Subject: crawler for narrow, broken ground

We are a university robotics group. We need a remotely driven tracked crawler with a flexible spine, to take sensors through rubble and clutter. We will build five a year for our own experiments, and will take them apart often.

We already have the track (1.15 kg) and will fit it ourselves. It is one endless loop round the whole body, with 34 plates at 40 mm pitch. L-shaped pegs on the plates must be held to the body. Their heads lie 41 to 53 mm either side of the centre line and 6.5 to 10.5 mm under the plates, with the stem at the inner end. Drive openings run 66 mm from the centre line, two to a plate, and a tooth may also enter the gap between plates.

The robot must turn within a 180 mm radius at mid-body and swing from full left to full right in 15 s. Running straight, it must settle by itself into dips and over humps of 250 mm radius. It should climb a 60 mm step, and make 0.05 m/s while pulling 50 N. A jammed track may knock a drive axle with 3.5 N m. Use is on dry rubble and grass, never in water.

Without the track it may measure 700 x 155 x 125 mm and weigh 3 kg. It carries 0.3 kg of sensors at mid-body and our 85 x 56 mm single-board computer (5 V, 3 A; four M2.5 holes on 58 x 49 mm). It runs from our 11.1 V, 2.2 Ah packs, 105 x 34 x 25 mm. Plan on 30 W and half an hour. We must be able to switch everything off by hand with the track fitted.

Parts should cost under 1,000 euros a robot. A small prototype shop will make them. Its printers can't run rubbery plastics, and there is no budget for moulds.

**Design reasoning**

**What the track fixes**

The track sets most of the frame. Eight plates round a sprocket make 320 mm, a pitch radius of 320/2π = 51 mm. The loop is 34 x 40 = 1,360 mm, so the axles stand (1,360 - 320)/2 = 520 mm apart. Ten plates a turn would need a pitch diameter of 127 mm, over the height limit before any teeth. Six would give a radius of 38 mm, too little for the battery to lie above the spine.

With track and sensors the robot weighs about 3.9 kg, or 38 N. The other loads are 50 N of pull, the 3.5 N m knock, and the force that bends the spine while the track drags on grass.

**A spine that bends without hinges**

The body must steer sideways but settle by itself in pitch. Rigid vertebrae would need two pinned axes and return springs at every joint. I use elastomer flexures, which bend in yaw, pitch and roll and spring back with no bearing to collect grit.

Sixteen ribs stand at 25 mm pitch. A 180 mm radius asks 25/180 rad = 8 degrees of each joint. The track supports on the rib ends are 15 mm wide, so their outer corners meet at 2 atan(5/60) = 9.5 degrees. I take 9 as the lock, a radius of 159 mm. When the body is straight, the gaps between supports are 10 mm, a quarter of the track's pitch, so its plates bridge them.

The backbone is TPU, routed from 10 mm sheet because the shop can't print it. One long lattice could be routed too, but the steering rope's holes run lengthwise through every rib, and a drill long enough for 400 mm of soft ribs would wander. So ribs and flexures are separate. Each flexure has a 9 x 8 mm stem and a 17 x 4 mm T head at each end, held by form in the ribs' pockets. Adhesive only keeps the heads level. I estimate 1,300 N mm a radian in yaw, still to be tested.

**Bending it with two ropes**

A motor at each joint would mean fifteen servos and their wiring, all to be paid for within the cost aim. Two winches do the work, one in each end module, on opposite sides. Each pulls a 1 mm rope through the ribs 44 mm from the centre line, and one hauls while the other pays out.

At 9 degrees a neck resists with 1,300 x 0.157 = 204 N mm, which is 5 N of rope. With the track on grass I estimate 32 N. The driver limits the winch motor to 0.4 N m, and on an 8.5 mm winding radius that gives 47 N. The last one or two turns climb onto a second layer, which still leaves 400/9.4 = 43 N. The drum's outer end runs in a seat of the frame, which takes about two thirds of the pull off the gearbox.

**Driving from both ends**

The gearmotor gives 1 N m. Straight on the axles, two of them would pull 2 x 1/0.051 = 39 N, which is too little. A 21:36 gear pair at 95 % raises each axle to 1.63 N m, so both pull 64 N. One driven end would give only 32 N.

The pinion's teeth push with 1,000/(10.5 cos 20°) = 101 N. Overhung, that would all land on a gearbox bush good for 50 N. A stay of the frame therefore holds a ball bearing 6.5 mm from the middle of the teeth and 16 mm from the bush, which then carries 101 x 6.5/16 = 41 N, and 49 N at the driver's limit of 1.2 N m. That leaves next to nothing, so the stronger gearbox asked for below needs a better bush. The stay reaches 38 mm from the axle, and the track's pegs pass at 39 mm.

The 6 mm alloy steel axle runs in two 686 bearings. The gear drives one sprocket through two dowels, and the other through a cross pin, the axle, a second pin and a hub.

**Holding the track**

Thirty-two supports carry the running faces 47 mm above and below the spine, with a channel behind each face for the pegs. Hooped guides lead the pegs round the ends. Bevels on the running faces ease the plates over the steps that twist makes.

**Rigid boxes on a bending back**

Even standing on edge, the computer would lengthen an end module by about 20 mm. The track fixes the distance between the axles, so the spine would lose a joint. So each item stands on one rib and the spine bends beneath it. The battery lies on a rocker-shaped saddle on section 13, and the driver and power boards stand on 8 mm risers. The computer hangs under section 4, with a printed skid below it, 10.7 mm inside the track's line.

**Making five a year**

With no moulds, the rigid structural parts are ABS prints, laid so that the layers follow the main load where they can. Bearing, pilot and drum seats are bored afterwards, each side in one holding, because they set the gear distance and the shafts' lines. The bearings get only 0.02 mm of press, since their seats' walls lie across the layers.

Gears, hubs and drums are turned metal, because a printed bore would round out at peak torque. The gears are also hobbed. Support nuts are laser-cut from 3 mm steel and tapped. Motors, bearings, fasteners, switch and plugs are bought.

**Wiring across moving ribs**

A 7.5 A fuse sits on the pack's plug, ahead of every supply lead that crosses a joint. The pack's four balance wires have no fuse, and a chafed pair can set the pack alight. Their plug is therefore taped to the battery's cradle, so that they cross no joint. The main switch, in a side support of section 16, cuts all drives. The power board makes 5 V for the computer and feeds the motor driver. Leads across joints are left slack. Those of the front motors pass under the battery, through the ribs' windows, and are tied at three ribs so that nothing closes on them.

**Building and opening it**

Ribs get their nuts and supports first, then are joined into two halves. The flexure between the halves goes in dry under bolted splice plates, so four screws part the spine once its ropes and leads are off. The end modules are built on the bench, and each is held by a clamp plate with two screws. Holders, boards, harness and ropes follow, then the battery, and last the track. A rope's knot lies in the drum's rim, so a rope can be changed with the module built. An axle leaves its module once the winch side's sprocket and guide are off and its hub's pin is driven out. The boards' and the computer's tapping screws wear their ABS posts when opened often, so those need threaded inserts.

**Check against the brief**

- Size: met. 632 x 139 x 112 mm, of 700 x 155 x 125, over sprockets and screw heads, without the towing eyes.
- Mass: met by estimate, 2.45 of 3 kg; to be weighed.
- Turning: 159 mm radius at the lock, met by geometry; 8 of the 9 degrees are enough. The stroke is 4.1 drum turns, about 13 s on a nearly flat pack, met on paper. The force on grass is to be tested, once the rope's friction is worked out: at the lock the ribs turn it through 144 degrees.
- Humps: met by geometry. The spine lies 47 mm above the running face, so a joint needs 25/297 rad = 4.8 degrees of its 9. How freely the track lets it settle is to be tested.
- Dips: met by geometry. The spine must follow 250 - 47 = 203 mm, or 7.1 degrees a joint. Under the battery a flat cradle would stop a rib at 6.5 degrees, and the tightest dip would be about 270 mm. So the undersides of the cradle and its saddle rise toward the back and allow 7.4 degrees. The saddle's tail closes the cradle's floor there, but a slot further forward leaves 12 x 14 mm of the pack open to grit and needs a cover. How freely the track lets it settle is to be tested here too.
- Step of 60 mm: to be tested. The front axle stands only 47 mm and a plate's thickness up, so the nose must climb the step's face by grip, which has to be worked out first.
- Pull and speed: pull missed on paper, speed to be tested. The drives give 64 N before track friction, and 0.064 m/s at 11.1 V, but a pull of 50 N needs a grip of 1.3 times the robot's weight, more than stone or grass usually gives, and there is no towing point. The end guides need towing eyes on the spine's side of the sprockets, reaching out past the track's edges; whether the 155 mm allow that must be checked on your track. Could your track get spikes, or will less pull do?
- Knock of 3.5 N m: missed on paper, and to be tested. The dowels load the sprocket to 15 MPa. On the winch's side a single set screw could slip, so a 2.5 mm cross pin like the gear's joins hub and axle, 1.7 mm behind the screw in the axle's end. The knock shears it with 3.5/0.006 = 583 N on each side of the axle, or 119 MPa. But the gearbox sees 3.5 x 21/36 = 2 N m, twice its rating. It must be one that may take 2 N m, and 2.04 x 41 = 84 N on its bush, in a knock, and has still to be found.
- Sensors: 3 N is light for the splice plate's M3 screws. A bracket there needs longer ones, so four of M3 x 25 must come with the robot, two for each of the splice's ribs, for brackets up to 5 mm thick. They aren't in the parts list yet. No bracket may span both ribs, or it locks the joint between them. Leads cross above, so the room for tall sensors is to be tested.
- Track: its interfaces are met on paper, but the pegs have only 1 mm past the printed stay, so the fit is to be tested.
- Computer: its holes are met. Its 5 V, 3 A supply is only specified so far, as the power board is drawn bare, and is to be tested. Remote driving is to use its wireless link; the program for it has to be written, and the range in rubble tested.
- Power: missed on paper until the computer's program gets a limit, still to be written and tested. Motors at their limits take 1.92 A x 11.1 V = 21 W, and a fully loaded computer 15 W more. At a guessed converter efficiency of 90 % its share is 15/0.9 = 17 W, which makes 38 W in all, so its program must then shorten the motors' pulses and hold them to 30 - 17 = 13 W, or less if the converter proves worse. The robot slows down meanwhile.
- Half an hour: even uncapped, 24 Wh at 38 W, converter losses included, lasts about 38 minutes; to be tested. Your pack's 34 mm go into a cradle 34.6 mm wide.
- Switching off with the track on: met. The rocker stands out between the two runs, and cuts the supply ahead of the power board, so the computer goes off too.
- Dry rubble and grass: to be tested. The gears and winches are open, and grass can wind in, or a finger be caught. Both need printed covers, whose room beside the pegs has to be worked out.
- Cost: not costed; the parts have to be priced against the 1,000 euros before release. Mould-free prints, two identical end modules and two winches serve it.

At lock the inner supports nearly touch, so little pitch is left there. Without its track, the robot's middle rests on the floor.

The covers, the towing eyes, the posts' inserts and the stronger gearbox are not in the model below yet. They hold up its release, and so does your answer on the pull.

design.py (build123d, millimetres) builds the pieces and their assembly, and ends with product, the parts list, where each made piece names the folder of its shop programs. Its other words: bodies: what moves as one, the first standing still; joins: how the copies of a body hold; joints: a tree, each at 0 in the pose drawn; couples: gears, screws, belts and cables; cables: drawn only; order: each copy with the way it comes from, and how far; show: about six seconds of the product at work; yearly: how many are made in a year; spec: the ratings, loads, sizes and flows of such a product; drives: what moves each axis; tools: tool points with their payload. Part 1 of 3:

FILE: design.py
import math

from build123d import *


# ---------------------------------------------------------------- backbone
SECTIONS = 16
PITCH = 25
HALF_WIDTH = 60
SPINE_T = 10
TIP_W = 15
FLANK = 4  # degrees; two flanks make the 8 degree gap
ARM_W = 4
FORK_W = 10
FORK_DEPTH = 5
CROSSBAR = 3
BRACE_APEX, BRACE_FOOT = 36, 21.5
SPOKE_W, SPOKE_TOP = 2.4, 28.5
EYE_KNEE, EYE_FOOT, EYE_R = 15.5, 11.5, 2.5  # the eyes end outside the necks' pockets
CORNER_R = 1.3  # the lattice is routed from sheet, since the printer takes no TPU, so its inside corners are round
NECK_W = 10
MOUNT_Y, MOUNT_D = 7.5, 3.2
ROPE_Y, ROPE_HOLE_D, ROPE_D = 44, 5, 1
# The lattice has no butt seams. Each flexure is one piece with a T head at each end, which lies in a pocket of a section's hub as the tabs lie in the frames:
# the heads carry pull, push and bending by their form and set the pitch. The stem is free in its mouth, and as stiff as an uncut lattice
# (1300 N mm a radian in yaw, 1200 in pitch, 130 N/mm along; 5.5 % of strain at lock)
STEM_W, STEM_L, KEY_W, KEY_T = 9, 8, 17, 4
# A steel plate nut lies between the crossbar and two lugs; the support's jaws set its height and keep it from turning
PLATE_NUT_H, PLATE_NUT_W, PLATE_NUT_T, LUG_T, LUG_GAP = 9.6, 6, 3, 1.5, 4.4
TAB_L, TAB_HEAD_W, TAB_HEAD_L, TAB_SHOULDER_W, TAB_SHOULDER_L = 20, 20, 6, 30, 1.8
SPLICE_L, SPLICE_W, SPLICE_T = 22, 28, 2
SPLICE_AT = (8, 9)
LOCK = 9  # degrees at each neck; the inner supports meet
TAB_LOCK = LOCK / 2
NOD = 9  # degrees of pitch at each neck; bent up all at once, those under the battery's back reach 7.4, where a bare rib meets the saddle's tail
SAG, SAG_STRAIGHT, LEVEL = 0.48, 0.41, 1.9
TWIST = 20

# ---------------------------------------------------------------- side supports and end guides
GUIDE_R = 47
WALL = 5
HOOK_DEPTH, LIP_W, LIP_T, CHANNEL_H = 25, 13.5, 3, 9.5
HOOK_UNDER = GUIDE_R - LIP_T - CHANNEL_H - WALL
JAW_DEPTH = 12.5
WAIST_W, WAIST_FROM, WAIST_TO = 11, 16, 37
FLARE = 3  # degrees; the supports widen toward their fingers
VENT_D = 2  # the smallest hole that prints
CHEEK_L, HOOP_W = 45, 13
SCALLOP_DEPTH, SCALLOP_TOP = 7, 42
GUIDE_RAMP, SUPPORT_RAMP = (10, 2), (5.5, 2)  # long, deep: they lead the track's plates over the step that twist makes
ROCKER_BEZEL, ROCKER_BODY, ROCKER_PANEL, ROCKER_Z = (21, 15, 2), (19, 12.7, 11), 2, 18.5  # KCD1 rocker switch, in a 19.3 x 13 cut-out
BLADE_Z, BLADE_W, BLADE_T, BLADE_L, TERMINAL_L = 3.5, 4.8, 0.8, 6, 11

# ---------------------------------------------------------------- bought sizes
M3_CLEAR, M3_HEAD_CLEAR, M3_SINK_D, M3_TAP_DRILL = 3.4, 6.2, 6.8, 2.5
GRUB_D, PINION_GRUB_D = 4, 3
NUT_AF, NUT_H, LOCK_NUT_H = 5.5, 2.4, 4
INSERT_D, INSERT_L = 4, 4
BEARING_D, BEARING_W, BEARING_RACE_D = 13, 5, 8.2  # shielded 686
PINION_BEARING_D, PINION_BEARING_W, PINION_RACE_D = 15, 4, 11.4  # shielded 6700
GEARBOX_D, GEARBOX_L, CAN_D, MOTOR_L, CAP_D, CAP_L = 39.6, 25, 27.5, 69, 28.6, 18
SHAFT_D, SHAFT_L, SHAFT_FLAT, SHAFT_OFFSET, PILOT_D = 6, 22, 2.5, 7, 10
STEER_TAIL, STEER_CAP_L = 66, 10  # the steering motor's black cap, under the guide's hook, holds an encoder
MOTOR_BOLT_R = 15.5  # six M3 in the gearbox's face
FIT = 0.3  # play on printed faces
CONTACT_GRIP = 0.04
# The bearings are a light press, since their seats' walls lie across the print's layers; shoulders hold them both ways
BEARING_SEAT_D, PINION_SEAT_D, PILOT_SEAT_D = 12.98, 14.98, 10.1  # each side's seats are bored in one holding, which sets the gears' distance and the lines of pinion and drum
PIN_PRESS, PRESS = 0.02, 0.03  # the holes of the axle's two cross pins, in steel, and of the dowels, in aluminium, are reamed so much under size

# ---------------------------------------------------------------- end module: x outward, gears at -y, winch at +y
AXLE_X, AXLE_D, AXLE_HALF, AXLE_CHAMFER = 60, 6, 67, 0.4
AXLE_THREAD_L, AXLE_DRILL_L = 5.5, 6.2  # cut with a bottoming tap, since the hub's pin passes behind
TRACK_X, TRACK_FACE, TRACK_TURN = 83.5, -35, 50
STEER_X, STEER_Z, STEER_FACE, STEER_TURN = 40, 12, 27, -70
SLEEVE_R, SLEEVE_END, TRACK_WALL, STEER_WALL, HOOD_FROM = 22, -11, 4, 5, 16
DECK_BACK, DECK_FRONT, DECK_T, SCOOP_R = 60.2, 67, 4, 16
BASE_BACK, BASE_FRONT, BASE_UNDER = 2, 23, -9
BEAM_BACK, BEAM_FRONT, PAD_H, PAD_T, PAD_FRONT = 5, 14, 22, 6, 25.5
WEB_Z, WEB_W = 14, 4
GUIDE_SCREW_X = 20.5
TAIL_X, TAIL_Y = 18, -28.5  # the screw that holds down the tail of the far winch's rope
CLAMP_X, CLAMP_Y, CLAMP_T = 14, 14, 3
GEAR_BEARING_Y, WINCH_BEARING_Y, BOSS_R = -46, 56, 9  # outer faces
# Under the hoop, a stay of the frame holds a ball bearing on the pinion's hub, 6.5 from the middle of the teeth and 16 from the gearbox's bush.
# Of the teeth's 101 N at rated torque the bush gets 41 N, and 49 N at the driver's limit, of the 50 N that it may carry
STAY_FACE, STAY_T, STAY_REACH, STAY_TOP, STAY_UNDER, STAY_WEB_W = -54, 7, 38, 20, -16, 10
STAY_NOTCH_BACK, STAY_NOTCH_FRONT, STAY_NOTCH_DEPTH = 4, 3, 2  # the way to the pinion's outer set screw
END_PLAY = 0.2  # set by the places of the axle's two cross pins
CHEEK_Y = HALF_WIDTH - WALL

SPROCKET_R, SPROCKET_SHORT_R, SPROCKET_ROOT_R, SPROCKET_RIM_R = 56, 54, 49.5, 43
SPROCKET_FACE, SPROCKET_T, SPROCKET_TIP_T = 69, 5.5, 2
SPOKES, SPOKE_BAR, WINDOW_R = 8, 14, 39.5
SPROCKET_BACK = SPROCKET_FACE - SPROCKET_T
END_WASHER_D, END_WASHER_T = 9, 0.8  # ISO 7093 M3; it seats on the axle's end, so that the screw doesn't load the sprocket
# Two dowels in the gear or the hub drive each sprocket, at 15 MPa with the whole of a 3.5 N m knock on one sprocket
DOWEL_D, DOWEL_L, DOWEL_OUT, DOWEL_R = 4, 8, 3.5, 8.5
DOWELS = [(0, DOWEL_R), (0, -DOWEL_R)]
HUB_D, HUB_PIN_Z, NOSE_L = 26, 4.7, 0.4
HUB_L = SPROCKET_BACK - WINCH_BEARING_Y - END_PLAY

# The track's pegs pass 41 to 53 from the centre line and, with its plates on the sprockets' roots, 39 to 43 from the axle.
# The teeth lie outside that band, and the stay, round the pinion at 28.5 from the axle, reaches 38
MODULE, PINION_Z, GEAR_Z, BACKLASH, GEAR_W, PINION_W = 1, 21, 36, 0.15, 9, 8
GEAR_HUB_D, PINION_HUB_D, PINION_L, PINION_SCREW_Z, HUB_CHAMFER = 12, 10, 22.5, (16, 19.8), 0.3
PINION_SHOULDER_Z = STAY_FACE + SPROCKET_BACK - GEAR_W + PINION_W
GEAR_L = SPROCKET_BACK + GEAR_BEARING_Y - END_PLAY
PIN_D, PIN_Z = 2.5, 13  # cross pin through the gear's hub
# Gear, hub and drum are metal, since a printed bore would round out at the peak torque
DRUM_D, DRUM_CORE_D, DRUM_BACK, DRUM_L, DRUM_GROOVE, DRUM_SCREW_Z = 26, 16, 33, 15, 4, 4.5
GROOVE_Z = ROPE_Y - DRUM_BACK - DRUM_GROOVE / 2
JOURNAL_D, JOURNAL_L, SLOT_LEAN = 10, 6, 20  # the drum's outer end runs in a seat of the frame, which is open away from the rope's pull
KNOT_D, KNOT_L, SLIT_W = 5, 5.5, 1.5  # a knotted rope is laid into this pocket and slit from the rim
PINION_X = TRACK_X + SHAFT_OFFSET * math.cos(math.radians(TRACK_TURN))
PINION_UP = SHAFT_OFFSET * math.sin(math.radians(TRACK_TURN))
WINCH_X = STEER_X + SHAFT_OFFSET * math.cos(math.radians(STEER_TURN))
WINCH_Z = STEER_Z + SHAFT_OFFSET * math.sin(math.radians(STEER_TURN))

# ---------------------------------------------------------------- what the backbone carries, each on one section
DRIVER_AT, POWER_AT, BATTERY_AT, SWITCH_AT = 4, 7, 13, 16
TOP = SPINE_T / 2
RISER_L, RISER_W, RISER_H = 10, 24, 8
SHELF = TOP + RISER_H
TRAY_T, TRAY_RIM, TRAY_GAP, POST_H, POST_D, POST_PILOT = 4, 3, 5, 6.5, 5.5, 1.7  # thick enough for 30 N on the farthest plug
BOARD_T, BOARD_HOLE_D, BOARD_INSET = 1.6, 2.4, 3
DRIVER_SIZE, POWER_SIZE = (44, 38), (40, 24)
DRIVER_HOLES = [(i * (DRIVER_SIZE[0] / 2 - BOARD_INSET), j * (DRIVER_SIZE[1] / 2 - BOARD_INSET)) for i in (-1, 1) for j in (-1, 1)]
POWER_HOLES = [(i * (POWER_SIZE[0] / 2 - BOARD_INSET), -i * (POWER_SIZE[1] / 2 - BOARD_INSET)) for i in (-1, 1)]
DRIVER_PLUGS = {"rear track": (-18, -5.7), "rear winch": (-18, 7.6), "front track": (18, -5.7), "front winch": (18, 7.6), "logic": (0, 15), "supply": (9, -14)}
POWER_PLUGS = {"battery": (16, 4), "motors": (-14, -7), "computer": (-15, 1.9)}
COMPUTER_SIZE, COMPUTER_T = (85, 56), 1.4  # hung under the backbone with its parts upward
COMPUTER_HOLES = [(x, y) for x in (-39, 19) for y in (-24.5, 24.5)]  # 58 x 49, the single-board computer's standard
HEADER_AT, HEADER_BASE, HEADER_PINS = (-10, 24.5), (50.8, 5, 2.5), (48.9, 3.2, 6)  # 2 x 20 at 2.54
HEADER_PLUG_SIZE, PLUG_KEY = (51.6, 6.4, 9), (6, 1)  # its wires leave by the side; the carrier's rail, 0.5 above it, keeps it on
CARRIER_T, CARRIER_RAIL, CARRIER_POST, CARRIER_SINK, FENCE_T = 4.4, 9, 12, 1.4, 2  # the USB sockets end 8.4 under the ribs, and 1.5 with the spine arched
# The guard is a skid under the computer, 10.7 inside the track's line and 6 with every neck bent up 9 degrees.
# Where a step's edge presses the track in, it slides on the guard, whose bosses pass the load to the carrier's posts
GUARD_SIZE, GUARD_R, GUARD_BOSS, GUARD_RIM, GUARD_RAMP, GUARD_SINK = (90, 58, 3), 5, 2.5, 2, (3, 2), (4.6, 2)
# The pack is centred on its section; with every neck arched 9 degrees its top edges stay 1 inside the track's line
BATTERY_SIZE = (105, 34, 25)
BATTERY_BACK = -BATTERY_SIZE[0] / 2
CRADLE_T, CRADLE_WALL, CRADLE_H, CRADLE_FRONT, CRADLE_SCREW_X = 2.5, 3, 20, 47.5, -62.5
CRADLE_RAMP = (6, 1.5)  # length, rise: the underside clears the ribs in a dip of 250 radius, with every neck bent up 7.1 degrees
CRADLE_HALF = BATTERY_SIZE[1] / 2 + FIT + CRADLE_WALL
SADDLE_H, SADDLE_FRONT, SADDLE_STEP, SADDLE_BACK, CRADLE_TAB_H = 7, 30, -16, -67.5, 9.5
CRADLE_Z = TOP + SADDLE_H
BATTERY_Z = CRADLE_Z + CRADLE_T
WING_X, WING_L, WING_HALF = 12, 24, 27
XT60_SIZE, XT60_AT = (24, 8, 16), ((-40, 1), (-32, -1))
FUSE_HOLDER_SIZE, FUSE_SIZE, FUSE_OUT = (17, 7, 7), (10.9, 3.8, 8.7), 2  # low-profile mini blade fuse, in the red sleeve where the pack's lead enters its plug
FUSE_IN_HOLDER = (FUSE_HOLDER_SIZE[0] / 2, 0, FUSE_HOLDER_SIZE[2] / 2 + FUSE_OUT)
SHIELD_SIZE = (14, 26, 1)  # let into the floor, over the heads of its screws
TAPE_W, TAPE_T, TAPE_AT = 19, 0.3, (-9.5, 36.5)


# ---------------------------------------------------------------- helpers
def flank(y):
    """Half the length of a section at y from the centre line."""
    return TIP_W / 2 + (HALF_WIDTH - max(abs(y), NECK_W / 2)) * math.tan(math.radians(FLANK))


NECK_L = PITCH - 2 * flank(0)


def both_sides(points):
    """An outline from its half at +x."""
    return [*points, *((-x, y) for x, y in reversed(points) if x)]


def side_plane(y):
    """Sketches in x and z; extrusions run toward -y."""
    return Plane((0, y, 0), x_dir=(1, 0, 0), z_dir=(0, -1, 0))


def along(point, way, x_dir=None):
    """A place whose z points this way."""
    return Plane(point, x_dir=x_dir, z_dir=way).location


def polygon(points, mode=Mode.ADD):
    """A sketch from corners in either order."""
    area = sum(a[0] * b[1] - a[1] * b[0] for a, b in zip(points, [*points[1:], points[0]]))
    return Polygon(*(points if area > 0 else points[::-1]), align=None, mode=mode)


def block(x, y, z, mode=Mode.ADD):
    """A box between two values on each axis."""
    with Locations((min(x), min(y), min(z))):
        Box(abs(x[1] - x[0]), abs(y[1] - y[0]), abs(z[1] - z[0]), align=Align.MIN, mode=mode)


UP = (Align.CENTER, Align.CENTER, Align.MIN)
DOWN = (Align.CENTER, Align.CENTER, Align.MAX)
CUT = Mode.SUBTRACT


def mount_holes(z, depth, d=M3_CLEAR):
    """The two holes that meet those of a section."""
    with Locations((0, MOUNT_Y, z), (0, -MOUNT_Y, z)):
        Cylinder(d / 2, depth, align=UP, mode=CUT)


def hook_lines():
    """The peg channel in y and z, from the outer face at y = 0 round to its underside."""
    r, under_lip = CHANNEL_H / 2, GUIDE_R - LIP_T
    floor, finger = under_lip - CHANNEL_H, HOOK_DEPTH - WALL
    Polyline((0, 0), (0, GUIDE_R), (-LIP_W, GUIDE_R), (-LIP_W, under_lip), (-WALL - r, under_lip))
    ThreePointArc((-WALL - r, under_lip), (-WALL, floor + r), (-WALL - r, floor))
    Line((-WALL - r, floor), (WALL - finger, floor))
    RadiusArc((WALL - finger, floor), (-finger, floor + WALL), WALL)
    Polyline((-finger, floor + WALL), (-finger, GUIDE_R), (-HOOK_DEPTH, GUIDE_R), (-HOOK_DEPTH, floor + WALL))
    RadiusArc((-HOOK_DEPTH, floor + WALL), (WALL - finger, HOOK_UNDER), -2 * WALL)
    return WALL - finger


def shaft_bore(length, lead_in_at):
    """A reamed bore along z for a 6 mm shaft, with a lead-in at one end."""
    Cylinder(SHAFT_D / 2, length, align=UP, mode=CUT)
    with Locations(along((0, 0, lead_in_at), (0, 0, -1 if lead_in_at else 1))):
        Cone(SHAFT_D / 2 + 0.3, SHAFT_D / 2, 0.3, align=UP, mode=CUT)


def set_screw_hole(z, reach, d=GRUB_D):
    """A thread along +x."""
    with Locations(along((0, 0, z), (1, 0, 0))):
        Cylinder(d / 2, reach, align=UP, mode=CUT)


def ramps(size, *ends):
    """Bevels both running faces over the depth of the hooks; each end is an x and the way that its bevel runs in."""
    length, drop = size
    with BuildSketch(side_plane(0)) as wedges:
        for x, way_in in ends:
            polygon([(x, GUIDE_R - drop), (x + way_in * length, GUIDE_R), (x, GUIDE_R)])
        mirror(about=Plane.XZ)
    extrude(wedges.sketch, HOOK_DEPTH, dir=(0, -1, 0), mode=CUT)


def dowel_holes(length):
    with Locations(*DOWELS):
        Cylinder((DOWEL_D - PRESS) / 2, length, align=UP, mode=CUT)


def spur_outline(teeth):
    """Involute teeth of 20 degrees, one of them on +x."""
    pitch_r = MODULE * teeth / 2
    base_r, tip_r, root_r = pitch_r * math.cos(math.radians(20)), pitch_r + MODULE, pitch_r - 1.25 * MODULE
    involute = lambda r: math.tan(a := math.acos(min(base_r / r, 1))) - a
    half = lambda r: (math.pi * MODULE / 2 - BACKLASH) / (2 * pitch_r) + involute(pitch_r) - involute(r)
    at = lambda r, a: (r * math.cos(a), r * math.sin(a))
    radii, step = [root_r + (tip_r - root_r) * k / 5 for k in range(6)], 2 * math.pi / teeth
    with BuildSketch() as outline:
        with BuildLine():
            for a in (k * step for k in range(teeth)):
                Spline([at(r, a - half(r)) for r in radii])
                ThreePointArc(at(tip_r, a - half(tip_r)), at(tip_r, a), at(tip_r, a + half(tip_r)))
                Spline([at(r, a + half(r)) for r in radii])
                ThreePointArc(at(root_r, a + half(root_r)), at(root_r, a + step / 2), at(root_r, a + step - half(root_r)))
        make_face()
    return outline.sketch


def turned(profile):
    """Revolves corners (r, z) about z."""
    with BuildSketch(Plane.XZ) as half:
        polygon(profile)
    revolve(half.sketch, Axis.Z)


def motor_bolts(turn=0, which=range(0, 360, 60)):
    """The gearbox's tapped holes, about its centre, with the shaft's offset at this angle."""
    return [(MOTOR_BOLT_R * math.cos(math.radians(a + turn)), MOTOR_BOLT_R * math.sin(math.radians(a + turn))) for a in which]


TRACK_BOLTS = [(TRACK_X + x, z) for x, z in motor_bolts(TRACK_TURN, (60, 180, 300))]  # a key reaches these past the stay
STEER_BOLTS = [(STEER_X + x, STEER_Z + z) for x, z in motor_bolts(STEER_TURN, (120, 240))]  # these lie clear of the drum


# ---------------------------------------------------------------- backbone
def inside(y):
    """The inner edge of a rib's arm."""
    return TIP_W / 2 - ARM_W + (HALF_WIDTH - y) * math.tan(math.radians(FLANK))


def round_corners(sketch, corners, r=CORNER_R):
    """Rounds these corners of the sketch that is being built, and their mirror images in x and y."""
    fillet(sketch.vertices().filter_by(lambda v: any(math.dist((abs(v.X), abs(v.Y)), (abs(x), abs(y))) < 0.01 for x, y in corners)), r)


def eyes():
    """The four small windows round a section's hub."""
    corners = [(SPOKE_W / 2, EYE_FOOT), (inside(EYE_FOOT), EYE_FOOT), (inside(EYE_KNEE), EYE_KNEE), (SPOKE_W / 2, SPOKE_TOP)]
    with BuildSketch(mode=Mode.PRIVATE) as windows:
        polygon(corners)
        round_corners(windows, corners[:2], EYE_R)
        round_corners(windows, corners[2:])
        mirror(about=Plane.YZ)
        mirror(about=Plane.XZ)
    return windows.sketch


def neck_plan(stem=STEM_W):
    """A stem with a T head at each end, about its middle. With a wider stem it is the pockets that take it."""
    with BuildSketch(mode=Mode.PRIVATE) as plan:
        Rectangle(STEM_L, stem)
        with GridLocations(STEM_L + KEY_T, 0, 2, 1):
            Rectangle(KEY_T, KEY_W)
        fillet(plan.vertices(), CORNER_R)
    return plan.sketch


def section_plan():
    fork, bar = HALF_WIDTH - FORK_DEPTH, HALF_WIDTH - FORK_DEPTH - CROSSBAR
    nut, lug = bar - PLATE_NUT_T, bar - PLATE_NUT_T - LUG_T
    corners = [(inside(y), y) for y in (BRACE_FOOT, lug, nut, bar)]
    with BuildSketch(mode=Mode.PRIVATE) as plan:
        polygon(both_sides([(flank(0), 0), (flank(0), NECK_W / 2), (TIP_W / 2, HALF_WIDTH), (FORK_W / 2, HALF_WIDTH), (FORK_W / 2, fork)]))
        polygon(both_sides([(0.3, BRACE_APEX), *corners[:2], (LUG_GAP / 2, lug), (LUG_GAP / 2, nut), *corners[2:]]), CUT)
        round_corners(plan, [*corners, (FORK_W / 2, fork)])
        mirror(about=Plane.XZ)
        add(eyes(), mode=CUT)
        with GridLocations(PITCH, 0, 2, 1):
            add(neck_plan(NECK_W), mode=CUT)
        round_corners(plan, [(flank(0), NECK_W / 2)])
    return plan.sketch


def make_backbone_section():
    with BuildPart() as section:
        extrude(section_plan(), TOP, both=True)
        mount_holes(-TOP, SPINE_T, MOUNT_D)
        for s in (1, -1):
            with Locations(along((0, s * ROPE_Y, 0), (1, 0, 0))):
                Cylinder(ROPE_HOLE_D / 2, PITCH, mode=CUT)
            with Locations(along((0, s * HALF_WIDTH, 0), (0, s, 0))):
                Cylinder(MOUNT_D / 2, FORK_DEPTH + CROSSBAR + 1, align=DOWN, mode=CUT)
    return section.part


def make_backbone_neck():
    with BuildPart() as neck:
        extrude(neck_plan(), TOP, both=True)
    return neck.part


def tab_plan():
    face, shoulder, head = -NECK_L / 2, TAB_SHOULDER_L - NECK_L / 2, TAB_L - TAB_HEAD_L
    with BuildSketch(mode=Mode.PRIVATE) as plan:
        add(neck_plan())
        with Locations((face, 0)):
            Rectangle(PITCH, PITCH, align=(Align.MIN, Align.CENTER), mode=CUT)
        for x0, x1, width in ((face, shoulder, TAB_SHOULDER_W), (shoulder, head, NECK_W), (head, TAB_L, TAB_HEAD_W)):
            with Locations((x0, 0)):
                Rectangle(x1 - x0, width, align=(Align.MIN, Align.CENTER))
        fillet(plan.vertices().filter_by(lambda v: face - 0.01 < v.X < head + 0.01 and abs(v.Y) < (TAB_SHOULDER_W if v.X < head - 1 else TAB_HEAD_W) / 2 - 1), CORNER_R)
    return plan.sketch


def make_backbone_tab():
    with BuildPart() as tab:
        extrude(tab_plan(), TOP, both=True)
    return tab.part


def make_support_nut():
    with BuildPart() as nut:
        with BuildSketch():
            Rectangle(PLATE_NUT_H, PLATE_NUT_W)
            Circle(1.5, mode=CUT)
        extrude(amount=PLATE_NUT_T)
    return nut.part


def make_splice_plate():
    """A pair of them closes the pockets of a section from above and below."""
    with BuildPart() as plate:
        with BuildSketch():
            RectangleRounded(SPLICE_L, SPLICE_W, 1)
        extrude(amount=SPLICE_T)
        mount_holes(0, SPLICE_T)
    return plate.part


def make_side_support():
    """Its outer face lies at y = 0."""
    scoop = 2 * WALL
    with BuildPart() as support:
        with BuildSketch(Plane.YZ):
            with BuildLine():
                under = hook_lines()
                RadiusArc((under, HOOK_UNDER), (-WALL, HOOK_UNDER - scoop), scoop)
                hollow = JernArc((-WALL, HOOK_UNDER - scoop), (0, -1), scoop, -50)
                TangentArc(hollow @ 1, (-JAW_DEPTH, TOP), tangent=hollow % 1)
                Polyline((-JAW_DEPTH, TOP), (-FORK_DEPTH, TOP), (-FORK_DEPTH, 0), (0, 0))
            make_face()
            mirror(about=Plane.XZ)
        extrude(amount=PITCH / 2, both=True)
        with BuildSketch(side_plane(0)) as waisted:
            upper = [(TIP_W / 2, WAIST_FROM - 7), (WAIST_W / 2, WAIST_FROM), (WAIST_W / 2, WAIST_TO), (TIP_W / 2, GUIDE_R - 2), (TIP_W / 2, GUIDE_R + 3)]
            polygon(both_sides([*((x, -z) for x, z in reversed(upper)), *upper]))
            fillet(waisted.vertices().filter_by(lambda v: abs(abs(v.X) - WAIST_W / 2) < 0.01), 12)
        extrude(amount=HOOK_DEPTH + 1, taper=-FLARE, mode=Mode.INTERSECT)
        ramps(SUPPORT_RAMP, (-10, 1), (10, -1))
        # room for the rib's fork, with its round corners
        with BuildSketch():
            polygon([(FORK_W / 2, 1), (FORK_W / 2, CORNER_R - FORK_DEPTH), (FORK_W / 2 - CORNER_R, -FORK_DEPTH), (PITCH, -FORK_DEPTH), (PITCH, 1)])
            mirror(about=Plane.YZ)
        extrude(amount=TOP, both=True, mode=CUT)
        # lead-ins for the track's pegs at both ends of each finger
        with BuildSketch(Plane.XY.offset(GUIDE_R), Plane.XY.offset(CHANNEL_H - GUIDE_R)):
            for s in (1, -1):
                polygon([(s * 4, WALL - HOOK_DEPTH + 0.5), (s * 10, 2.5 - HOOK_DEPTH), (s * 10, WALL - HOOK_DEPTH + 0.5)])
        extrude(amount=-CHANNEL_H, mode=CUT)
        with Locations(along((0, 0, 0), (0, 1, 0))):
            CounterBoreHole(M3_CLEAR / 2, M3_HEAD_CLEAR / 2, NUT_H, FORK_DEPTH)
        with Locations(*(along((0, 0, s * (GUIDE_R - LIP_T - CHANNEL_H / 2)), (0, 1, 0)) for s in (1, -1))):
            Cylinder(VENT_D / 2, WALL + 2, align=DOWN, mode=CUT)
    return support.part


def make_switch_support():
    """A side support with a housing in its upper waist, into which the main switch snaps from outside."""
    high, wide, deep = ROCKER_BODY
    with BuildPart() as support:
        add(make_side_support())
        with BuildSketch(side_plane(0)):
            with Locations((0, ROCKER_Z)):
                Rectangle(TIP_W, ROCKER_BEZEL[0] + 3)
        extrude(amount=deep, taper=-FLARE)
        for width, height, start in ((wide + FIT, high + FIT, 0), (wide - 4, ROCKER_BEZEL[0], ROCKER_PANEL)):
            block((-width / 2, width / 2), (-start, -JAW_DEPTH), (ROCKER_Z - height / 2, ROCKER_Z + height / 2), CUT)
    return support.part


# ---------------------------------------------------------------- end module
def make_end_frame():
    gear_wall, steer_out, pad_in = TRACK_FACE - TRACK_WALL, STEER_FACE + STEER_WALL, CHEEK_Y - PAD_T
    seat_r, hood_r, pad = GEARBOX_D / 2 + FIT, SLEEVE_R + 0.2, PAD_H / 2
    with BuildPart() as frame:
        # the track motor's sleeve, which runs on as an upper and a lower deck
        with BuildSketch(side_plane(steer_out)):
            with Locations((TRACK_X, 0)):
                Circle(SLEEVE_R)
                Rectangle(TRACK_X - DECK_BACK, 2 * SLEEVE_R, align=(Align.MAX, Align.CENTER))
        extrude(amount=steer_out - gear_wall)
        fillet(frame.edges().group_by(Axis.Y)[0].filter_by(lambda e: e.center().X > DECK_BACK + 1), 2.5)
        with BuildSketch():
            with Locations((DECK_FRONT, SLEEVE_END)):
                RectangleRounded(80, 80, SCOOP_R, align=Align.MIN)
        extrude(amount=SLEEVE_R + 1, both=True, mode=CUT)
        fillet(frame.edges(Select.NEW).filter_by(lambda e: e.center().Y < STEER_FACE and e.length > 1 and (abs(e.center().Z) > 1 or e.center().X > TRACK_X)), 1)
        block((DECK_BACK - 1, TRACK_X), (SLEEVE_END, STEER_FACE), (DECK_T - SLEEVE_R, SLEEVE_R - DECK_T), CUT)
        # the steering motor's wall and hood
        keel = [(BEAM_BACK, TOP), (BEAM_BACK, BASE_UNDER), (STEER_X, -SLEEVE_R), (DECK_BACK + 3, -SLEEVE_R)]
        with BuildSketch(side_plane(steer_out)):
            polygon([*keel, (DECK_BACK + 3, SLEEVE_R), (STEER_X, SLEEVE_R), (STEER_X - hood_r + 2, STEER_Z + 2), (BEAM_FRONT - 2, TOP)])
            with Locations((STEER_X, STEER_Z)):
                Circle(hood_r)
        extrude(amount=STEER_WALL)
        with BuildPart() as hood:
            with BuildSketch(side_plane(STEER_FACE)):
                with Locations((STEER_X, STEER_Z)):
                    Circle(hood_r)
                polygon([(STEER_X + 15, SLEEVE_R - DECK_T), (DECK_BACK + 4, SLEEVE_R - DECK_T), (DECK_BACK + 4, SLEEVE_R), (DECK_BACK + 0.5, SLEEVE_R + 1.5), (STEER_X + 15, SLEEVE_R + 6)])
            extrude(amount=STEER_FACE - HOOD_FROM + 4)
            with BuildSketch(Plane.XY.offset(SLEEVE_R - DECK_T)) as plan:
                polygon([(STEER_X - 14, STEER_FACE + 1), (STEER_X - 14, STEER_FACE - 0.5), (STEER_X - 5, STEER_FACE - 3), (STEER_X + 1, HOOD_FROM),
                         (DECK_BACK - 3, HOOD_FROM), (DECK_BACK + 0.5, HOOD_FROM - 3), (DECK_FRONT, HOOD_FROM - 3), (DECK_FRONT, STEER_FACE + 1)])
                fillet(plan.vertices().filter_by(lambda v: STEER_X - 6 < v.X < DECK_BACK - 2), 5)
            extrude(amount=hood_r, mode=Mode.INTERSECT)
        # the gear side's wall, cut down for the steering motor's can
        with BuildSketch(side_plane(TRACK_FACE)):
            polygon([*keel, (DECK_BACK + 3, SLEEVE_R - 3), (DECK_BACK, SLEEVE_R - 3), (STEER_X + CAN_D / 2 + 2, STEER_Z), (STEER_X, STEER_Z), (PAD_FRONT, TOP)])
            with Locations((STEER_X, STEER_Z)):
                Circle(CAN_D / 2 + 0.4, mode=CUT)
        extrude(amount=TRACK_WALL)
        # base, cross beam, and the pads and tenons that take the guides
        block((BASE_BACK, BASE_FRONT), (-STEER_FACE, STEER_FACE), (BASE_UNDER, TOP))
        block((TAB_L, BASE_FRONT), (-STEER_FACE, STEER_FACE), (2, TOP), CUT)
        block((BEAM_BACK, BEAM_FRONT), (-CHEEK_Y, CHEEK_Y), (BASE_UNDER, TOP))
        block((BEAM_BACK, TAB_L), (TRACK_FACE, -STEER_FACE), (BASE_UNDER, TOP))
        block((BEAM_BACK, PAD_FRONT), (-CHEEK_Y, -pad_in), (-pad, pad))
        with BuildSketch(side_plane(CHEEK_Y)):
            web_top = WEB_Z + WEB_W / 2
            polygon([(BEAM_BACK, 0), (BEAM_BACK, pad), (AXLE_X - 8, pad), (AXLE_X + 1, web_top), (DECK_FRONT, web_top), (AXLE_X + BOSS_R, pad), (AXLE_X + BOSS_R, 0)])
            mirror(about=Plane.XZ)
            polygon([(GUIDE_SCREW_X, -pad), (PAD_FRONT + 5, -web_top), (DECK_FRONT, -web_top), (DECK_FRONT, -pad)])
        extrude(amount=PAD_T)
        for s in (1, -1):
            block((BEAM_BACK, BEAM_FRONT), (s * CHEEK_Y, s * HALF_WIDTH), (-pad, pad))
            block((DECK_FRONT - WEB_W, DECK_FRONT), (STEER_FACE, pad_in), (s * (WEB_Z - WEB_W / 2), s * web_top))
        chamfer([e for side in (0, -1) for e in frame.edges().group_by(Axis.Y)[side]], 0.5)
        with BuildSketch(Plane.YZ.offset(DECK_FRONT)):
            polygon([(STEER_FACE - 7, SLEEVE_R - DECK_T), (STEER_FACE, SLEEVE_R - DECK_T), (STEER_FACE, WEB_Z - WEB_W / 2)])
            mirror(about=Plane.XZ)
        extrude(amount=-WEB_W)
        with Locations((TAIL_X, TAIL_Y, TOP)):
            Cylinder(POST_D / 2, TOP - BASE_UNDER, align=DOWN)
            Cylinder(POST_PILOT / 2, POST_H + 1, align=DOWN, mode=CUT)
        # the pinion's stay, on the axle's boss and on a web under the hub
        with BuildSketch(side_plane(STAY_FACE + STAY_T)):
            polygon([(AXLE_X - BOSS_R, 0), (AXLE_X - BOSS_R, STAY_UNDER), (AXLE_X + STAY_REACH, STAY_UNDER), (AXLE_X + STAY_REACH, STAY_TOP),
                     (AXLE_X + STAY_TOP - BOSS_R, STAY_TOP), (AXLE_X, BOSS_R)])
            with Locations((AXLE_X, 0)):
                Circle(BOSS_R)
                Circle(STAY_REACH, mode=Mode.INTERSECT)
        extrude(amount=STAY_T)
        block((PINION_X - STAY_NOTCH_BACK, PINION_X + STAY_NOTCH_FRONT), (STAY_FACE + STAY_T - STAY_NOTCH_DEPTH, STAY_FACE + STAY_T), (PINION_UP, STAY_TOP), CUT)
        block((AXLE_X - BOSS_R, AXLE_X + BOSS_R), (gear_wall, STAY_FACE), (STAY_UNDER, 0))
        block((PINION_X - STAY_WEB_W / 2, PINION_X + STAY_WEB_W / 2), (gear_wall, STAY_FACE), (STAY_UNDER, PINION_UP - PINION_HUB_D / 2 - 1))
        with Locations(along((AXLE_X, STAY_FACE, 0), (0, -1, 0))):
            Cylinder(BOSS_R, GEAR_BEARING_Y - STAY_FACE, align=DOWN)
            Cylinder(BEARING_D / 2 + 0.5, GEAR_BEARING_Y - STAY_FACE, align=DOWN, mode=CUT)
        with Locations(along((PINION_X, STAY_FACE, PINION_UP), (0, -1, 0))):
            Cylinder(PINION_SEAT_D / 2, PINION_BEARING_W, align=DOWN, mode=CUT)
            Cone(PINION_SEAT_D / 2, PINION_SEAT_D / 2 + 0.3, 0.3, align=DOWN, mode=CUT)
            Cylinder(PINION_BEARING_D / 2 - 1, STAY_T, align=DOWN, mode=CUT)
        # bearing bosses and seats
        for face, boss, s in ((GEAR_BEARING_Y, TRACK_FACE - GEAR_BEARING_Y, -1), (WINCH_BEARING_Y, WINCH_BEARING_Y - pad_in, 1)):
            with Locations(along((AXLE_X, face, 0), (0, s, 0))):
                Cylinder(BOSS_R, boss, align=DOWN)
                Cylinder(BEARING_SEAT_D / 2, BEARING_W, align=DOWN, mode=CUT)
                Cone(BEARING_SEAT_D / 2, BEARING_SEAT_D / 2 + 0.3, 0.3, align=DOWN, mode=CUT)
                Cylinder(BEARING_D / 2 - 1.5, boss, align=DOWN, mode=CUT)
        block((DECK_BACK - 6, DECK_FRONT), (TRACK_FACE, pad_in), (-AXLE_D / 2 - 1.5, AXLE_D / 2 + 1.5), CUT)
        # motor seats, pilots and screw holes
        with Locations(along((TRACK_X, TRACK_FACE, 0), (0, 1, 0))):
            Cylinder(seat_r, pad_in - TRACK_FACE - 8, align=UP, mode=CUT)
        with Locations(along((STEER_X, STEER_FACE, STEER_Z), (0, 1, 0))):
            Cylinder(seat_r, STEER_FACE - TRACK_FACE, align=DOWN, mode=CUT)
        for face, s, x, z in ((TRACK_FACE, -1, PINION_X, PINION_UP), (STEER_FACE, 1, WINCH_X, WINCH_Z)):
            with Locations(along((x, face, z), (0, s, 0))):
                Cylinder(PILOT_SEAT_D / 2, STEER_WALL, align=UP, mode=CUT)
                Cone(PILOT_SEAT_D / 2 + 0.3, PILOT_SEAT_D / 2, 0.3, align=UP, mode=CUT)
        with Locations(*(along((x, gear_wall, z), (0, -1, 0)) for x, z in TRACK_BOLTS)):
            Cylinder(M3_CLEAR / 2, TRACK_WALL, align=DOWN, mode=CUT)
            Cylinder(M3_HEAD_CLEAR / 2, gear_wall - STAY_FACE, align=UP, mode=CUT)
        with Locations(*(along((x, STEER_FACE, z), (0, 1, 0)) for x, z in STEER_BOLTS)):
            Cylinder(M3_CLEAR / 2, STEER_WALL, align=UP, mode=CUT)
        # the seat of the drum's journal, and the slot that leads to it
        with BuildSketch(side_plane(CHEEK_Y)):
            with Locations(Location((WINCH_X, WINCH_Z), -SLOT_LEAN)):
                Circle(PILOT_SEAT_D / 2)
                polygon(both_sides([(PILOT_SEAT_D / 2, 0), (PILOT_SEAT_D / 2 + 1, PAD_H)]))
        extrude(amount=PAD_T, mode=CUT)
        # the T pocket, seats for the inserts, and the ropes' ways
        extrude(tab_plan(), TOP, both=True, mode=CUT)
        for s in (1, -1):
            with Locations((CLAMP_X, s * CLAMP_Y, TOP)):
                Cylinder(INSERT_D / 2, INSERT_L + 3, align=DOWN, mode=CUT)
            with Locations(along((GUIDE_SCREW_X, s * CHEEK_Y, 0), (0, s, 0))):
                Cylinder(INSERT_D / 2, PAD_T, align=DOWN, mode=CUT)
        for y, d in ((ROPE_Y, ROPE_HOLE_D), (-ROPE_Y, 2 * ROPE_D)):
            with Locations(along((BEAM_BACK, y, 0), (1, 0, 0))):
                Cylinder(d / 2, BEAM_FRONT - BEAM_BACK, align=UP, mode=CUT)
    return frame.part


def make_tab_clamp():
    with BuildPart() as clamp:
        with BuildSketch() as plan:
            wide = STEER_FACE - 2
            polygon([(BASE_BACK, -wide + 4), (BASE_BACK + 4, -wide), (TAB_L - 0.5, -wide), (TAB_L - 0.5, wide), (BASE_BACK + 4, wide), (BASE_BACK, wide - 4)])
            fillet(plan.vertices(), 2)
            with Locations((CLAMP_X, CLAMP_Y), (CLAMP_X, -CLAMP_Y)):
                Circle(M3_CLEAR / 2, mode=CUT)
        extrude(amount=CLAMP_T)
    return clamp.part


def make_end_guide():
    """A cheek with both peg channels, and the hoop that leads the pegs round the end. Its outer face lies at y = 0."""
    with BuildPart() as guide:
        with BuildSketch(Plane.YZ):
            with BuildLine():
                under = hook_lines()
                Line((under, HOOK_UNDER), (-WALL - 3, HOOK_UNDER))
                RadiusArc((-WALL - 3, HOOK_UNDER), (-WALL, HOOK_UNDER - 3), 3)
                Polyline((-WALL, HOOK_UNDER - 3), (-WALL, 0), (0, 0))
            make_face()
            mirror(about=Plane.XZ)
        extrude(amount=CHEEK_L)
        with BuildSketch(side_plane(0)):
            for r, mode in ((GUIDE_R, Mode.ADD), (GUIDE_R - LIP_T, CUT)):
                with Locations((AXLE_X, 0)):
                    Circle(r, mode=mode)
                    Rectangle(2 * AXLE_X, 2 * r, align=(Align.MAX, Align.CENTER), mode=mode)
            with Locations((CHEEK_L, 0)):
                Rectangle(3 * AXLE_X, 3 * GUIDE_R, align=(Align.MAX, Align.CENTER), mode=CUT)
        extrude(amount=HOOP_W)
        # lead-ins at both ends of the fingers
        with BuildSketch(Plane.XY.offset(GUIDE_R), Plane.XY.offset(CHANNEL_H - GUIDE_R)):
            for x, s in ((-1, 1), (CHEEK_L + 1, -1)):
                polygon([(x + s * 8, WALL - HOOK_DEPTH + 0.5), (x, 2.5 - HOOK_DEPTH), (x, WALL - HOOK_DEPTH + 0.5)])
        extrude(amount=-CHANNEL_H, mode=CUT)
        ramps(GUIDE_RAMP, (0, 1))
        # the cheek's scalloped end, and the notch for the frame's tenon
        with BuildSketch(side_plane(0)) as scallop:
            upper = [(0, SCALLOP_TOP), (SCALLOP_DEPTH, SCALLOP_TOP - SCALLOP_DEPTH), (BEAM_BACK, PAD_H / 2)]
            polygon([*upper, *((x, -z) for x, z in reversed(upper))])
            round_corners(scallop, upper[1:2], 8)
        extrude(amount=WALL + 1, mode=CUT)
        block((0, BEAM_FRONT + FIT), (0, -WALL), (-PAD_H / 2 - FIT, PAD_H / 2 + FIT), CUT)
        for x, d in ((GUIDE_SCREW_X, M3_CLEAR), (AXLE_X, MODULE * (GEAR_Z + 6))):
            with Locations(along((x, 0, 0), (0, 1, 0))):
                Cylinder(d / 2, WALL + 1, align=DOWN, mode=CUT)
    return guide.part


def make_sprocket():
    """Its outer face lies at z = 0. Each track plate takes two short teeth, and a long one enters the gap to the next."""
    taper = (SPROCKET_T - SPROCKET_TIP_T) / 2
    with BuildPart() as sprocket:
        turned([(0, 0), (SPROCKET_RIM_R, 0), (SPROCKET_R + 0.5, taper), (SPROCKET_R + 0.5, SPROCKET_T - taper), (SPROCKET_RIM_R, SPROCKET_T), (0, SPROCKET_T)])
        with BuildSketch() as outline:
            Circle(SPROCKET_ROOT_R)
            for tip, nose, starts in ((SPROCKET_R, 1.6, (0,)), (SPROCKET_SHORT_R, 3.2, (1, 2))):
                with BuildSketch(mode=Mode.PRIVATE) as tooth:
                    with BuildLine():
                        foot, cheek = (SPROCKET_ROOT_R - 1.5, 5.7), (tip - nose / 2, nose * math.sin(math.radians(60)))
                        ThreePointArc(cheek, (tip, 0), (cheek[0], -cheek[1]))
                        Polyline((cheek[0], -cheek[1]), (foot[0], -foot[1]), foot, cheek)
                    make_face()
                for start in starts:
                    with PolarLocations(0, SPOKES, start * 120 / SPOKES):
                        add(tooth.sketch)
            with BuildSketch(mode=Mode.PRIVATE) as window:
                half = math.pi / SPOKES
                apex = SPOKE_BAR / 2 / math.sin(half)
                polygon([(apex, 0), *((WINDOW_R, s * (WINDOW_R - apex) * math.tan(half)) for s in (-1, 1))])
                fillet(window.vertices(), 1.2)
            with PolarLocations(0, SPOKES, 180 / SPOKES):
                add(window.sketch, mode=CUT)
        extrude(outline.sketch, SPROCKET_T, mode=Mode.INTERSECT)
        with Locations(along((0, 0, 0), (0, 0, -1))):
            CounterBoreHole((AXLE_D + FIT) / 2, END_WASHER_D / 2 + FIT, SPROCKET_FACE - AXLE_HALF, SPROCKET_T)
        with Locations((0, 0, SPROCKET_T)):
            with Locations(*DOWELS):
                Cylinder((DOWEL_D + FIT) / 2, DOWEL_OUT + FIT, align=DOWN, mode=CUT)
    return sprocket.part


AXLE_PINS_AT = (PIN_Z - SPROCKET_BACK, SPROCKET_BACK - HUB_PIN_Z)  # the gear's and the hub's


def make_axle():
    with BuildPart() as axle:
        Cylinder(AXLE_D / 2, 2 * AXLE_HALF)
        chamfer(axle.edges().filter_by(GeomType.CIRCLE), AXLE_CHAMFER)
        with Locations(*(along((0, 0, s * AXLE_HALF), (0, 0, s)) for s in (1, -1))):
            Cylinder(1.5, AXLE_THREAD_L, align=DOWN, mode=CUT)
            Cylinder(M3_TAP_DRILL / 2, AXLE_DRILL_L, align=DOWN, mode=CUT)
        with Locations(*(along((0, 0, z), (1, 0, 0)) for z in AXLE_PINS_AT)):
            Cylinder((PIN_D - PIN_PRESS) / 2, 2 * AXLE_D, mode=CUT)
    return axle.part


def make_axle_gear():
    """A sprocket lies on its face at z = 0; the nose faces the bearing's inner ring."""
    with BuildPart() as gear:
        extrude(spur_outline(GEAR_Z), GEAR_W)
        Cylinder(GEAR_HUB_D / 2, GEAR_L - NOSE_L, align=UP)
        Cylinder(BEARING_RACE_D / 2, GEAR_L, align=UP)
        shaft_bore(GEAR_L, 0)
        dowel_holes(GEAR_W)
        with Locations(along((0, 0, PIN_Z), (1, 0, 0))):
            Cylinder(PIN_D / 2, GEAR_HUB_D + 1, mode=CUT)
    return gear.part


def make_sprocket_hub():
    """Carries the sprocket on the winch's side, as the gear does on the other."""
    with BuildPart() as hub:
        Cylinder(HUB_D / 2, HUB_L - NOSE_L, align=UP)
        Cylinder(BEARING_RACE_D / 2, HUB_L, align=UP)
        shaft_bore(HUB_L, HUB_L)
        dowel_holes(HUB_L)
        with Locations(along((0, 0, HUB_PIN_Z), (1, 0, 0))):
            Cylinder(PIN_D / 2, HUB_D + 1, mode=CUT)
    return hub.part


def make_pinion():
    """Its hub runs in the stay's bearing, with the shoulder against the inner ring."""
    with BuildPart() as pinion:
        extrude(spur_outline(PINION_Z), PINION_W)
        Cylinder(PINION_RACE_D / 2, PINION_SHOULDER_Z, align=UP)
        Cylinder(PINION_HUB_D / 2, PINION_L, align=UP)
        chamfer(pinion.edges().group_by(Axis.Z)[-1], HUB_CHAMFER)
        shaft_bore(PINION_L, PINION_L)
        for z in PINION_SCREW_Z:
            set_screw_hole(z, PINION_HUB_D / 2, PINION_GRUB_D)
    return pinion.part

def make_winch_drum():
    """Its inner face lies at z = 0. The rope leaves the groove through a slit, and its knot lies sunk in the rim."""
    r, core, flange, journal, end = DRUM_D / 2, DRUM_CORE_D / 2, GROOVE_Z + DRUM_GROOVE, JOURNAL_D / 2, DRUM_L + JOURNAL_L
    with BuildPart() as drum:
        turned([(0, 0), (r, 0), (r, GROOVE_Z), (core, GROOVE_Z), (core, flange), (r, flange), (r, DRUM_L), (journal, DRUM_L), (journal, end), (0, end)])
        shaft_bore(end, 0)
        set_screw_hole(DRUM_SCREW_Z, r)
        block((-r, -core), (-SLIT_W / 2, SLIT_W / 2), (DRUM_SCREW_Z, GROOVE_Z), CUT)
        with Locations(along((KNOT_L - r, 0, DRUM_SCREW_Z), (-1, 0, 0))):
            Cylinder(KNOT_D / 2, KNOT_L, align=UP, mode=CUT)
            Cone(0, KNOT_D / 2, 0.3 * KNOT_D, align=DOWN, mode=CUT)
    return drum.part


# ---------------------------------------------------------------- holders and boards
def make_riser():
    """Lifts a holder clear of the neighbouring sections."""
    with BuildPart() as riser:
        with BuildSketch():
            RectangleRounded(RISER_L, RISER_W, 3)
        extrude(amount=RISER_H)
        mount_holes(0, RISER_H)
    return riser.part


def board_x(size):
    return -TRAY_GAP - size[0] / 2


def tray(size, holes):
    """A board's holder, with a tab at the origin."""
    x, half = board_x(size), size[1] / 2 + 0.4
    with BuildPart() as holder:
        with BuildSketch():
            with Locations((x, 0)):
                RectangleRounded(size[0] + 2, 2 * (half + TRAY_RIM), 1)
                RectangleRounded(size[0] - 16, size[1] - 14, 3, mode=CUT)
            RectangleRounded(RISER_L + 2, RISER_W, 1)
        extrude(amount=TRAY_T)
        for s in (1, -1):
            block((x - size[0] / 2, x + size[0] / 2), (s * half, s * (half + TRAY_RIM)), (0, POST_H + BOARD_T))
        with Locations(*((x + u, v, 0) for u, v in holes)):
            Cylinder(POST_D / 2, POST_H, align=UP)
            Cylinder(POST_PILOT / 2, POST_H, align=UP, mode=CUT)
        mount_holes(0, TRAY_T)
    return holder.part


def make_driver_holder():
    return tray(DRIVER_SIZE, DRIVER_HOLES)


def make_power_holder():
    return tray(POWER_SIZE, POWER_HOLES)


def bare_board(size, holes):
    with BuildPart() as board:
        with BuildSketch():
            Rectangle(*size)
            with Locations(*holes):
                Circle(BOARD_HOLE_D / 2, mode=CUT)
        extrude(amount=BOARD_T)
    return board.part


def make_driver_board():
    return bare_board(DRIVER_SIZE, DRIVER_HOLES)


def make_power_board():
    return bare_board(POWER_SIZE, POWER_HOLES)


def make_computer_carrier():
    """Fitted with its posts down. The header's plug lies between two of them, and a fence stops its key if it is turned round."""
    (x0, y0), (x1, y1) = COMPUTER_HOLES[0], COMPUTER_HOLES[-1]
    fence = HEADER_PLUG_SIZE[1] / 2 + FIT - HEADER_AT[1]
    with BuildPart() as carrier:
        with BuildSketch():
            with Locations(((x0 + x1) / 2, 0)):
                RectangleRounded(x1 - x0 + 7, y1 - y0 + CARRIER_RAIL, 3.5)
            for a, b in ((x0 + 3, -RISER_L), (RISER_L, x1 - 2)):
                with Locations(((a + b) / 2, 0)):
                    RectangleRounded(b - a, y1 - y0 - CARRIER_RAIL, 3, mode=CUT)
        extrude(amount=CARRIER_T)
        with Locations(*COMPUTER_HOLES):
            Cylinder(POST_D / 2, CARRIER_T + CARRIER_POST, align=UP)
            Cylinder(POST_PILOT / 2, CARRIER_T + CARRIER_POST, align=UP, mode=CUT)
        block((HEADER_AT[0], HEADER_AT[0] + PLUG_KEY[0]), (fence, fence + FENCE_T), (0, CARRIER_T + CARRIER_POST / 2))
        mount_holes(0, CARRIER_T)
        mount_holes(CARRIER_T - CARRIER_SINK, CARRIER_SINK, M3_HEAD_CLEAR)
    return carrier.part


def make_computer_guard():
    """Its sliding face lies at z = 0, ramped at both ends, with the screws sunk in it."""
    length, width, floor = GUARD_SIZE
    (ramp, rise), (sink_d, sink) = GUARD_RAMP, GUARD_SINK
    with BuildPart() as guard:
        with BuildSketch():
            RectangleRounded(length, width, GUARD_R)
        extrude(amount=floor)
        with BuildSketch(Plane.XZ):
            polygon([(length / 2 - ramp, 0), (length / 2, 0), (length / 2, rise)])
            mirror(about=Plane.YZ)
        extrude(amount=width, both=True, mode=CUT)
        for s in (1, -1):
            block((GUARD_R - length / 2, length / 2 - GUARD_R), (s * width / 2, s * (width / 2 - GUARD_RIM)), (floor, floor + GUARD_RIM))
        with Locations(*COMPUTER_HOLES):
            with Locations((0, 0, sink)):
                Cylinder(POST_D / 2 + FIT, floor + GUARD_BOSS - sink, align=UP)
            Cylinder(BOARD_HOLE_D / 2, floor + GUARD_BOSS, align=UP, mode=CUT)
            Cylinder(sink_d / 2, sink, align=UP, mode=CUT)
    return guard.part


def floor_screw_holes():
    """Countersunk under the shield, through the cradle's floor and the saddle."""
    with Locations(*((0, s * MOUNT_Y, CRADLE_T - SHIELD_SIZE[2]) for s in (1, -1))):
        CounterSinkHole(M3_CLEAR / 2, M3_SINK_D / 2, CRADLE_T + SADDLE_H, 90)


def make_battery_saddle():
    """A rocker with its foot on one section, under which the neighbours can rise. The cradle's floor lies on it at z = 0; its tail comes up through that floor and carries the cradle's tab."""
    foot, pack_end, knee = RISER_L / 2, BATTERY_BACK - FIT, 1.5 - SADDLE_H
    with BuildPart() as saddle:
        with BuildSketch(Plane.XZ):
            polygon([(foot, -SADDLE_H), (foot, knee), (SADDLE_FRONT, -2), (SADDLE_FRONT, 0), (SADDLE_STEP, 0), (SADDLE_STEP, CRADLE_T), (pack_end, CRADLE_T),
                     (pack_end, CRADLE_TAB_H), (SADDLE_BACK, CRADLE_TAB_H), (SADDLE_BACK, CRADLE_TAB_H - INSERT_L), (pack_end, CRADLE_RAMP[1] / 2), (-foot, knee), (-foot, -SADDLE_H)])
        extrude(amount=RISER_W / 2, both=True)
        fillet(saddle.edges().filter_by(Axis.Z).group_by(Axis.X)[0], 4)
        with Locations((CRADLE_SCREW_X, 0, 0)):
            mount_holes(0, CRADLE_TAB_H, INSERT_D)
        floor_screw_holes()
    return saddle.part


def make_battery_cradle():
    """Bolted through the middle of its floor, and screwed by its tab."""
    back, inner, slot = BATTERY_BACK - FIT - CRADLE_WALL, CRADLE_HALF - CRADLE_WALL, RISER_W / 2 + FIT
    with BuildPart() as cradle:
        block((back, CRADLE_FRONT), (-CRADLE_HALF, CRADLE_HALF), (0, CRADLE_H))
        fillet(cradle.edges().filter_by(Axis.Z).group_by(Axis.X)[0], 3)
        block((back + CRADLE_WALL, CRADLE_FRONT), (-inner, inner), (CRADLE_T, CRADLE_H), CUT)
        block((back, SADDLE_STEP + FIT), (-slot, slot), (0, CRADLE_TAB_H), CUT)
        block((SADDLE_BACK, back), (-RISER_W / 2, RISER_W / 2), (CRADLE_TAB_H, CRADLE_TAB_H + CRADLE_T))
        fillet(cradle.edges().filter_by(Axis.Z).group_by(Axis.X)[0], 4)
        with BuildSketch():
            with Locations((SADDLE_FRONT - 3, 0)):
                SlotOverall(30, 14)
        extrude(amount=CRADLE_T, mode=CUT)
        # wings that keep the leads beside the cradle, and ledges for the plugs
        for x, s in XT60_AT:
            wing = (WING_X - WING_L / 2, WING_X + WING_L / 2)
            block(wing, (s * inner, s * WING_HALF), (0, CRADLE_T))
            block(wing, (s * (WING_HALF - 2), s * WING_HALF), (0, 10))
            block((x - XT60_SIZE[0] / 2, x + XT60_SIZE[0] / 2), (s * inner, s * (CRADLE_HALF + 6)), (0, CRADLE_T))
        # the underside rises toward the back, over a rib that is bent up
        length, rise = CRADLE_RAMP
        with BuildSketch(Plane.XZ):
            polygon([(back + 2 * length, -rise), (back - length, 2 * rise), (back - length, -rise)])
        extrude(amount=CRADLE_HALF + 7, both=True, mode=CUT)
        with Locations((CRADLE_SCREW_X, 0, 0)):
            mount_holes(CRADLE_TAB_H, CRADLE_T)
        with Locations((0, 0, CRADLE_T)):
            Box(SHIELD_SIZE[0] + 2 * FIT, SHIELD_SIZE[1] + 2 * FIT, SHIELD_SIZE[2], align=DOWN, mode=CUT)
        floor_screw_holes()
    return cradle.part


# ---------------------------------------------------------------- bought parts
def gearmotor(tail):
    """The gearbox's face lies at z = 0, with the shaft toward +x."""
    with BuildPart() as case:
        r, can = GEARBOX_D / 2, CAN_D / 2
        turned([(0, 0), (r - 0.5, 0), (r, -0.5), (r, 0.8 - GEARBOX_L), (r - 0.8, -GEARBOX_L), (can + 2, -GEARBOX_L), (can + 2, -GEARBOX_L - 1.2), (can - 1, -GEARBOX_L - 1.2),
                (can - 1, -GEARBOX_L - 3), (can, -GEARBOX_L - 4), (can, 1 - tail), (can - 1, -tail), (0, -tail)])
        with Locations((SHAFT_OFFSET, 0, 0)):
            Cylinder(PILOT_D / 2, 3, align=UP)
            Cylinder(SHAFT_D / 2 + 0.02, 20, mode=CUT)
        with Locations(*motor_bolts()):
            Cylinder(1.5, 6, align=DOWN, mode=CUT)
        with Locations((0, 0, -GEARBOX_L - 5)):  # staking marks of the can
            with PolarLocations(can, 4, 70):
                Box(1.2, 3, 1.5, align=DOWN, mode=CUT)
    return case.part


def make_track_motor():
    return gearmotor(MOTOR_L - CAP_L)


def make_steering_motor():
    with BuildPart() as case:
        add(gearmotor(STEER_TAIL))
        with Locations(Rot(0, 0, STEER_TURN - 90)):  # vents
            for s in (1, -1):
                block((s * (CAN_D / 2 - 2.5), s * CAN_D), (-5, 5), (-54.5, -52), CUT)
    return case.part


def make_steering_encoder():
    with BuildPart() as cap:
        Cylinder(CAN_D / 2, STEER_CAP_L, align=DOWN)
        fillet(cap.edges().group_by(Axis.Z)[0], 1.5)
    return cap.part


def make_encoder_cap():
    with BuildPart() as cap:
        Cylinder(CAP_D / 2, CAP_L, align=DOWN)
        fillet(cap.edges().group_by(Axis.Z)[0], 1.5)
        with Locations((0, 0, -CAP_L)):
            with PolarLocations(CAP_D / 2, 2, 40 - TRACK_TURN, 25):
                Box(1.6, 1, 11, align=UP, mode=CUT)
    return cap.part


def make_motor_shaft():
    with BuildPart() as shaft:
        turned([(0, -10), (SHAFT_D / 2, -10), (SHAFT_D / 2, SHAFT_L - 0.4), (SHAFT_D / 2 - 0.4, SHAFT_L), (0, SHAFT_L)])
        block((SHAFT_FLAT, SHAFT_D), (-SHAFT_D, SHAFT_D), (5, SHAFT_L), CUT)
    return shaft.part


def ring(outside, bore, length, align=UP):
    with BuildPart() as part:
        Cylinder(outside / 2, length, align=align)
        Cylinder(bore / 2, length, align=align, mode=CUT)
    return part.part


def shank(d, length, start=0.0):
    return [(d / 2, start), (d / 2, 0.12 * d - length), (0.38 * d, -length), (0, -length)]


def cross_recess(top, across):
    with Locations((0, 0, top)):
        Box(across, across / 4.5, across / 2.2, align=DOWN, mode=CUT)
        Box(across / 4.5, across, across / 2.2, align=DOWN, mode=CUT)


def make_pan_screw(length, d=3, head=5.6, high=2.4, tapping=False):
    with BuildPart() as screw:
        tip = [(d / 2, 0), (d / 2, 0.8 * d - length), (0.2, -length), (0, -length)] if tapping else shank(d, length)
        turned([(0, high), (head / 2, high), (head / 2, 0), *tip])
        fillet(screw.edges().group_by(Axis.Z)[-1], high / 2)
        cross_recess(high, head * 0.54)
    return screw.part
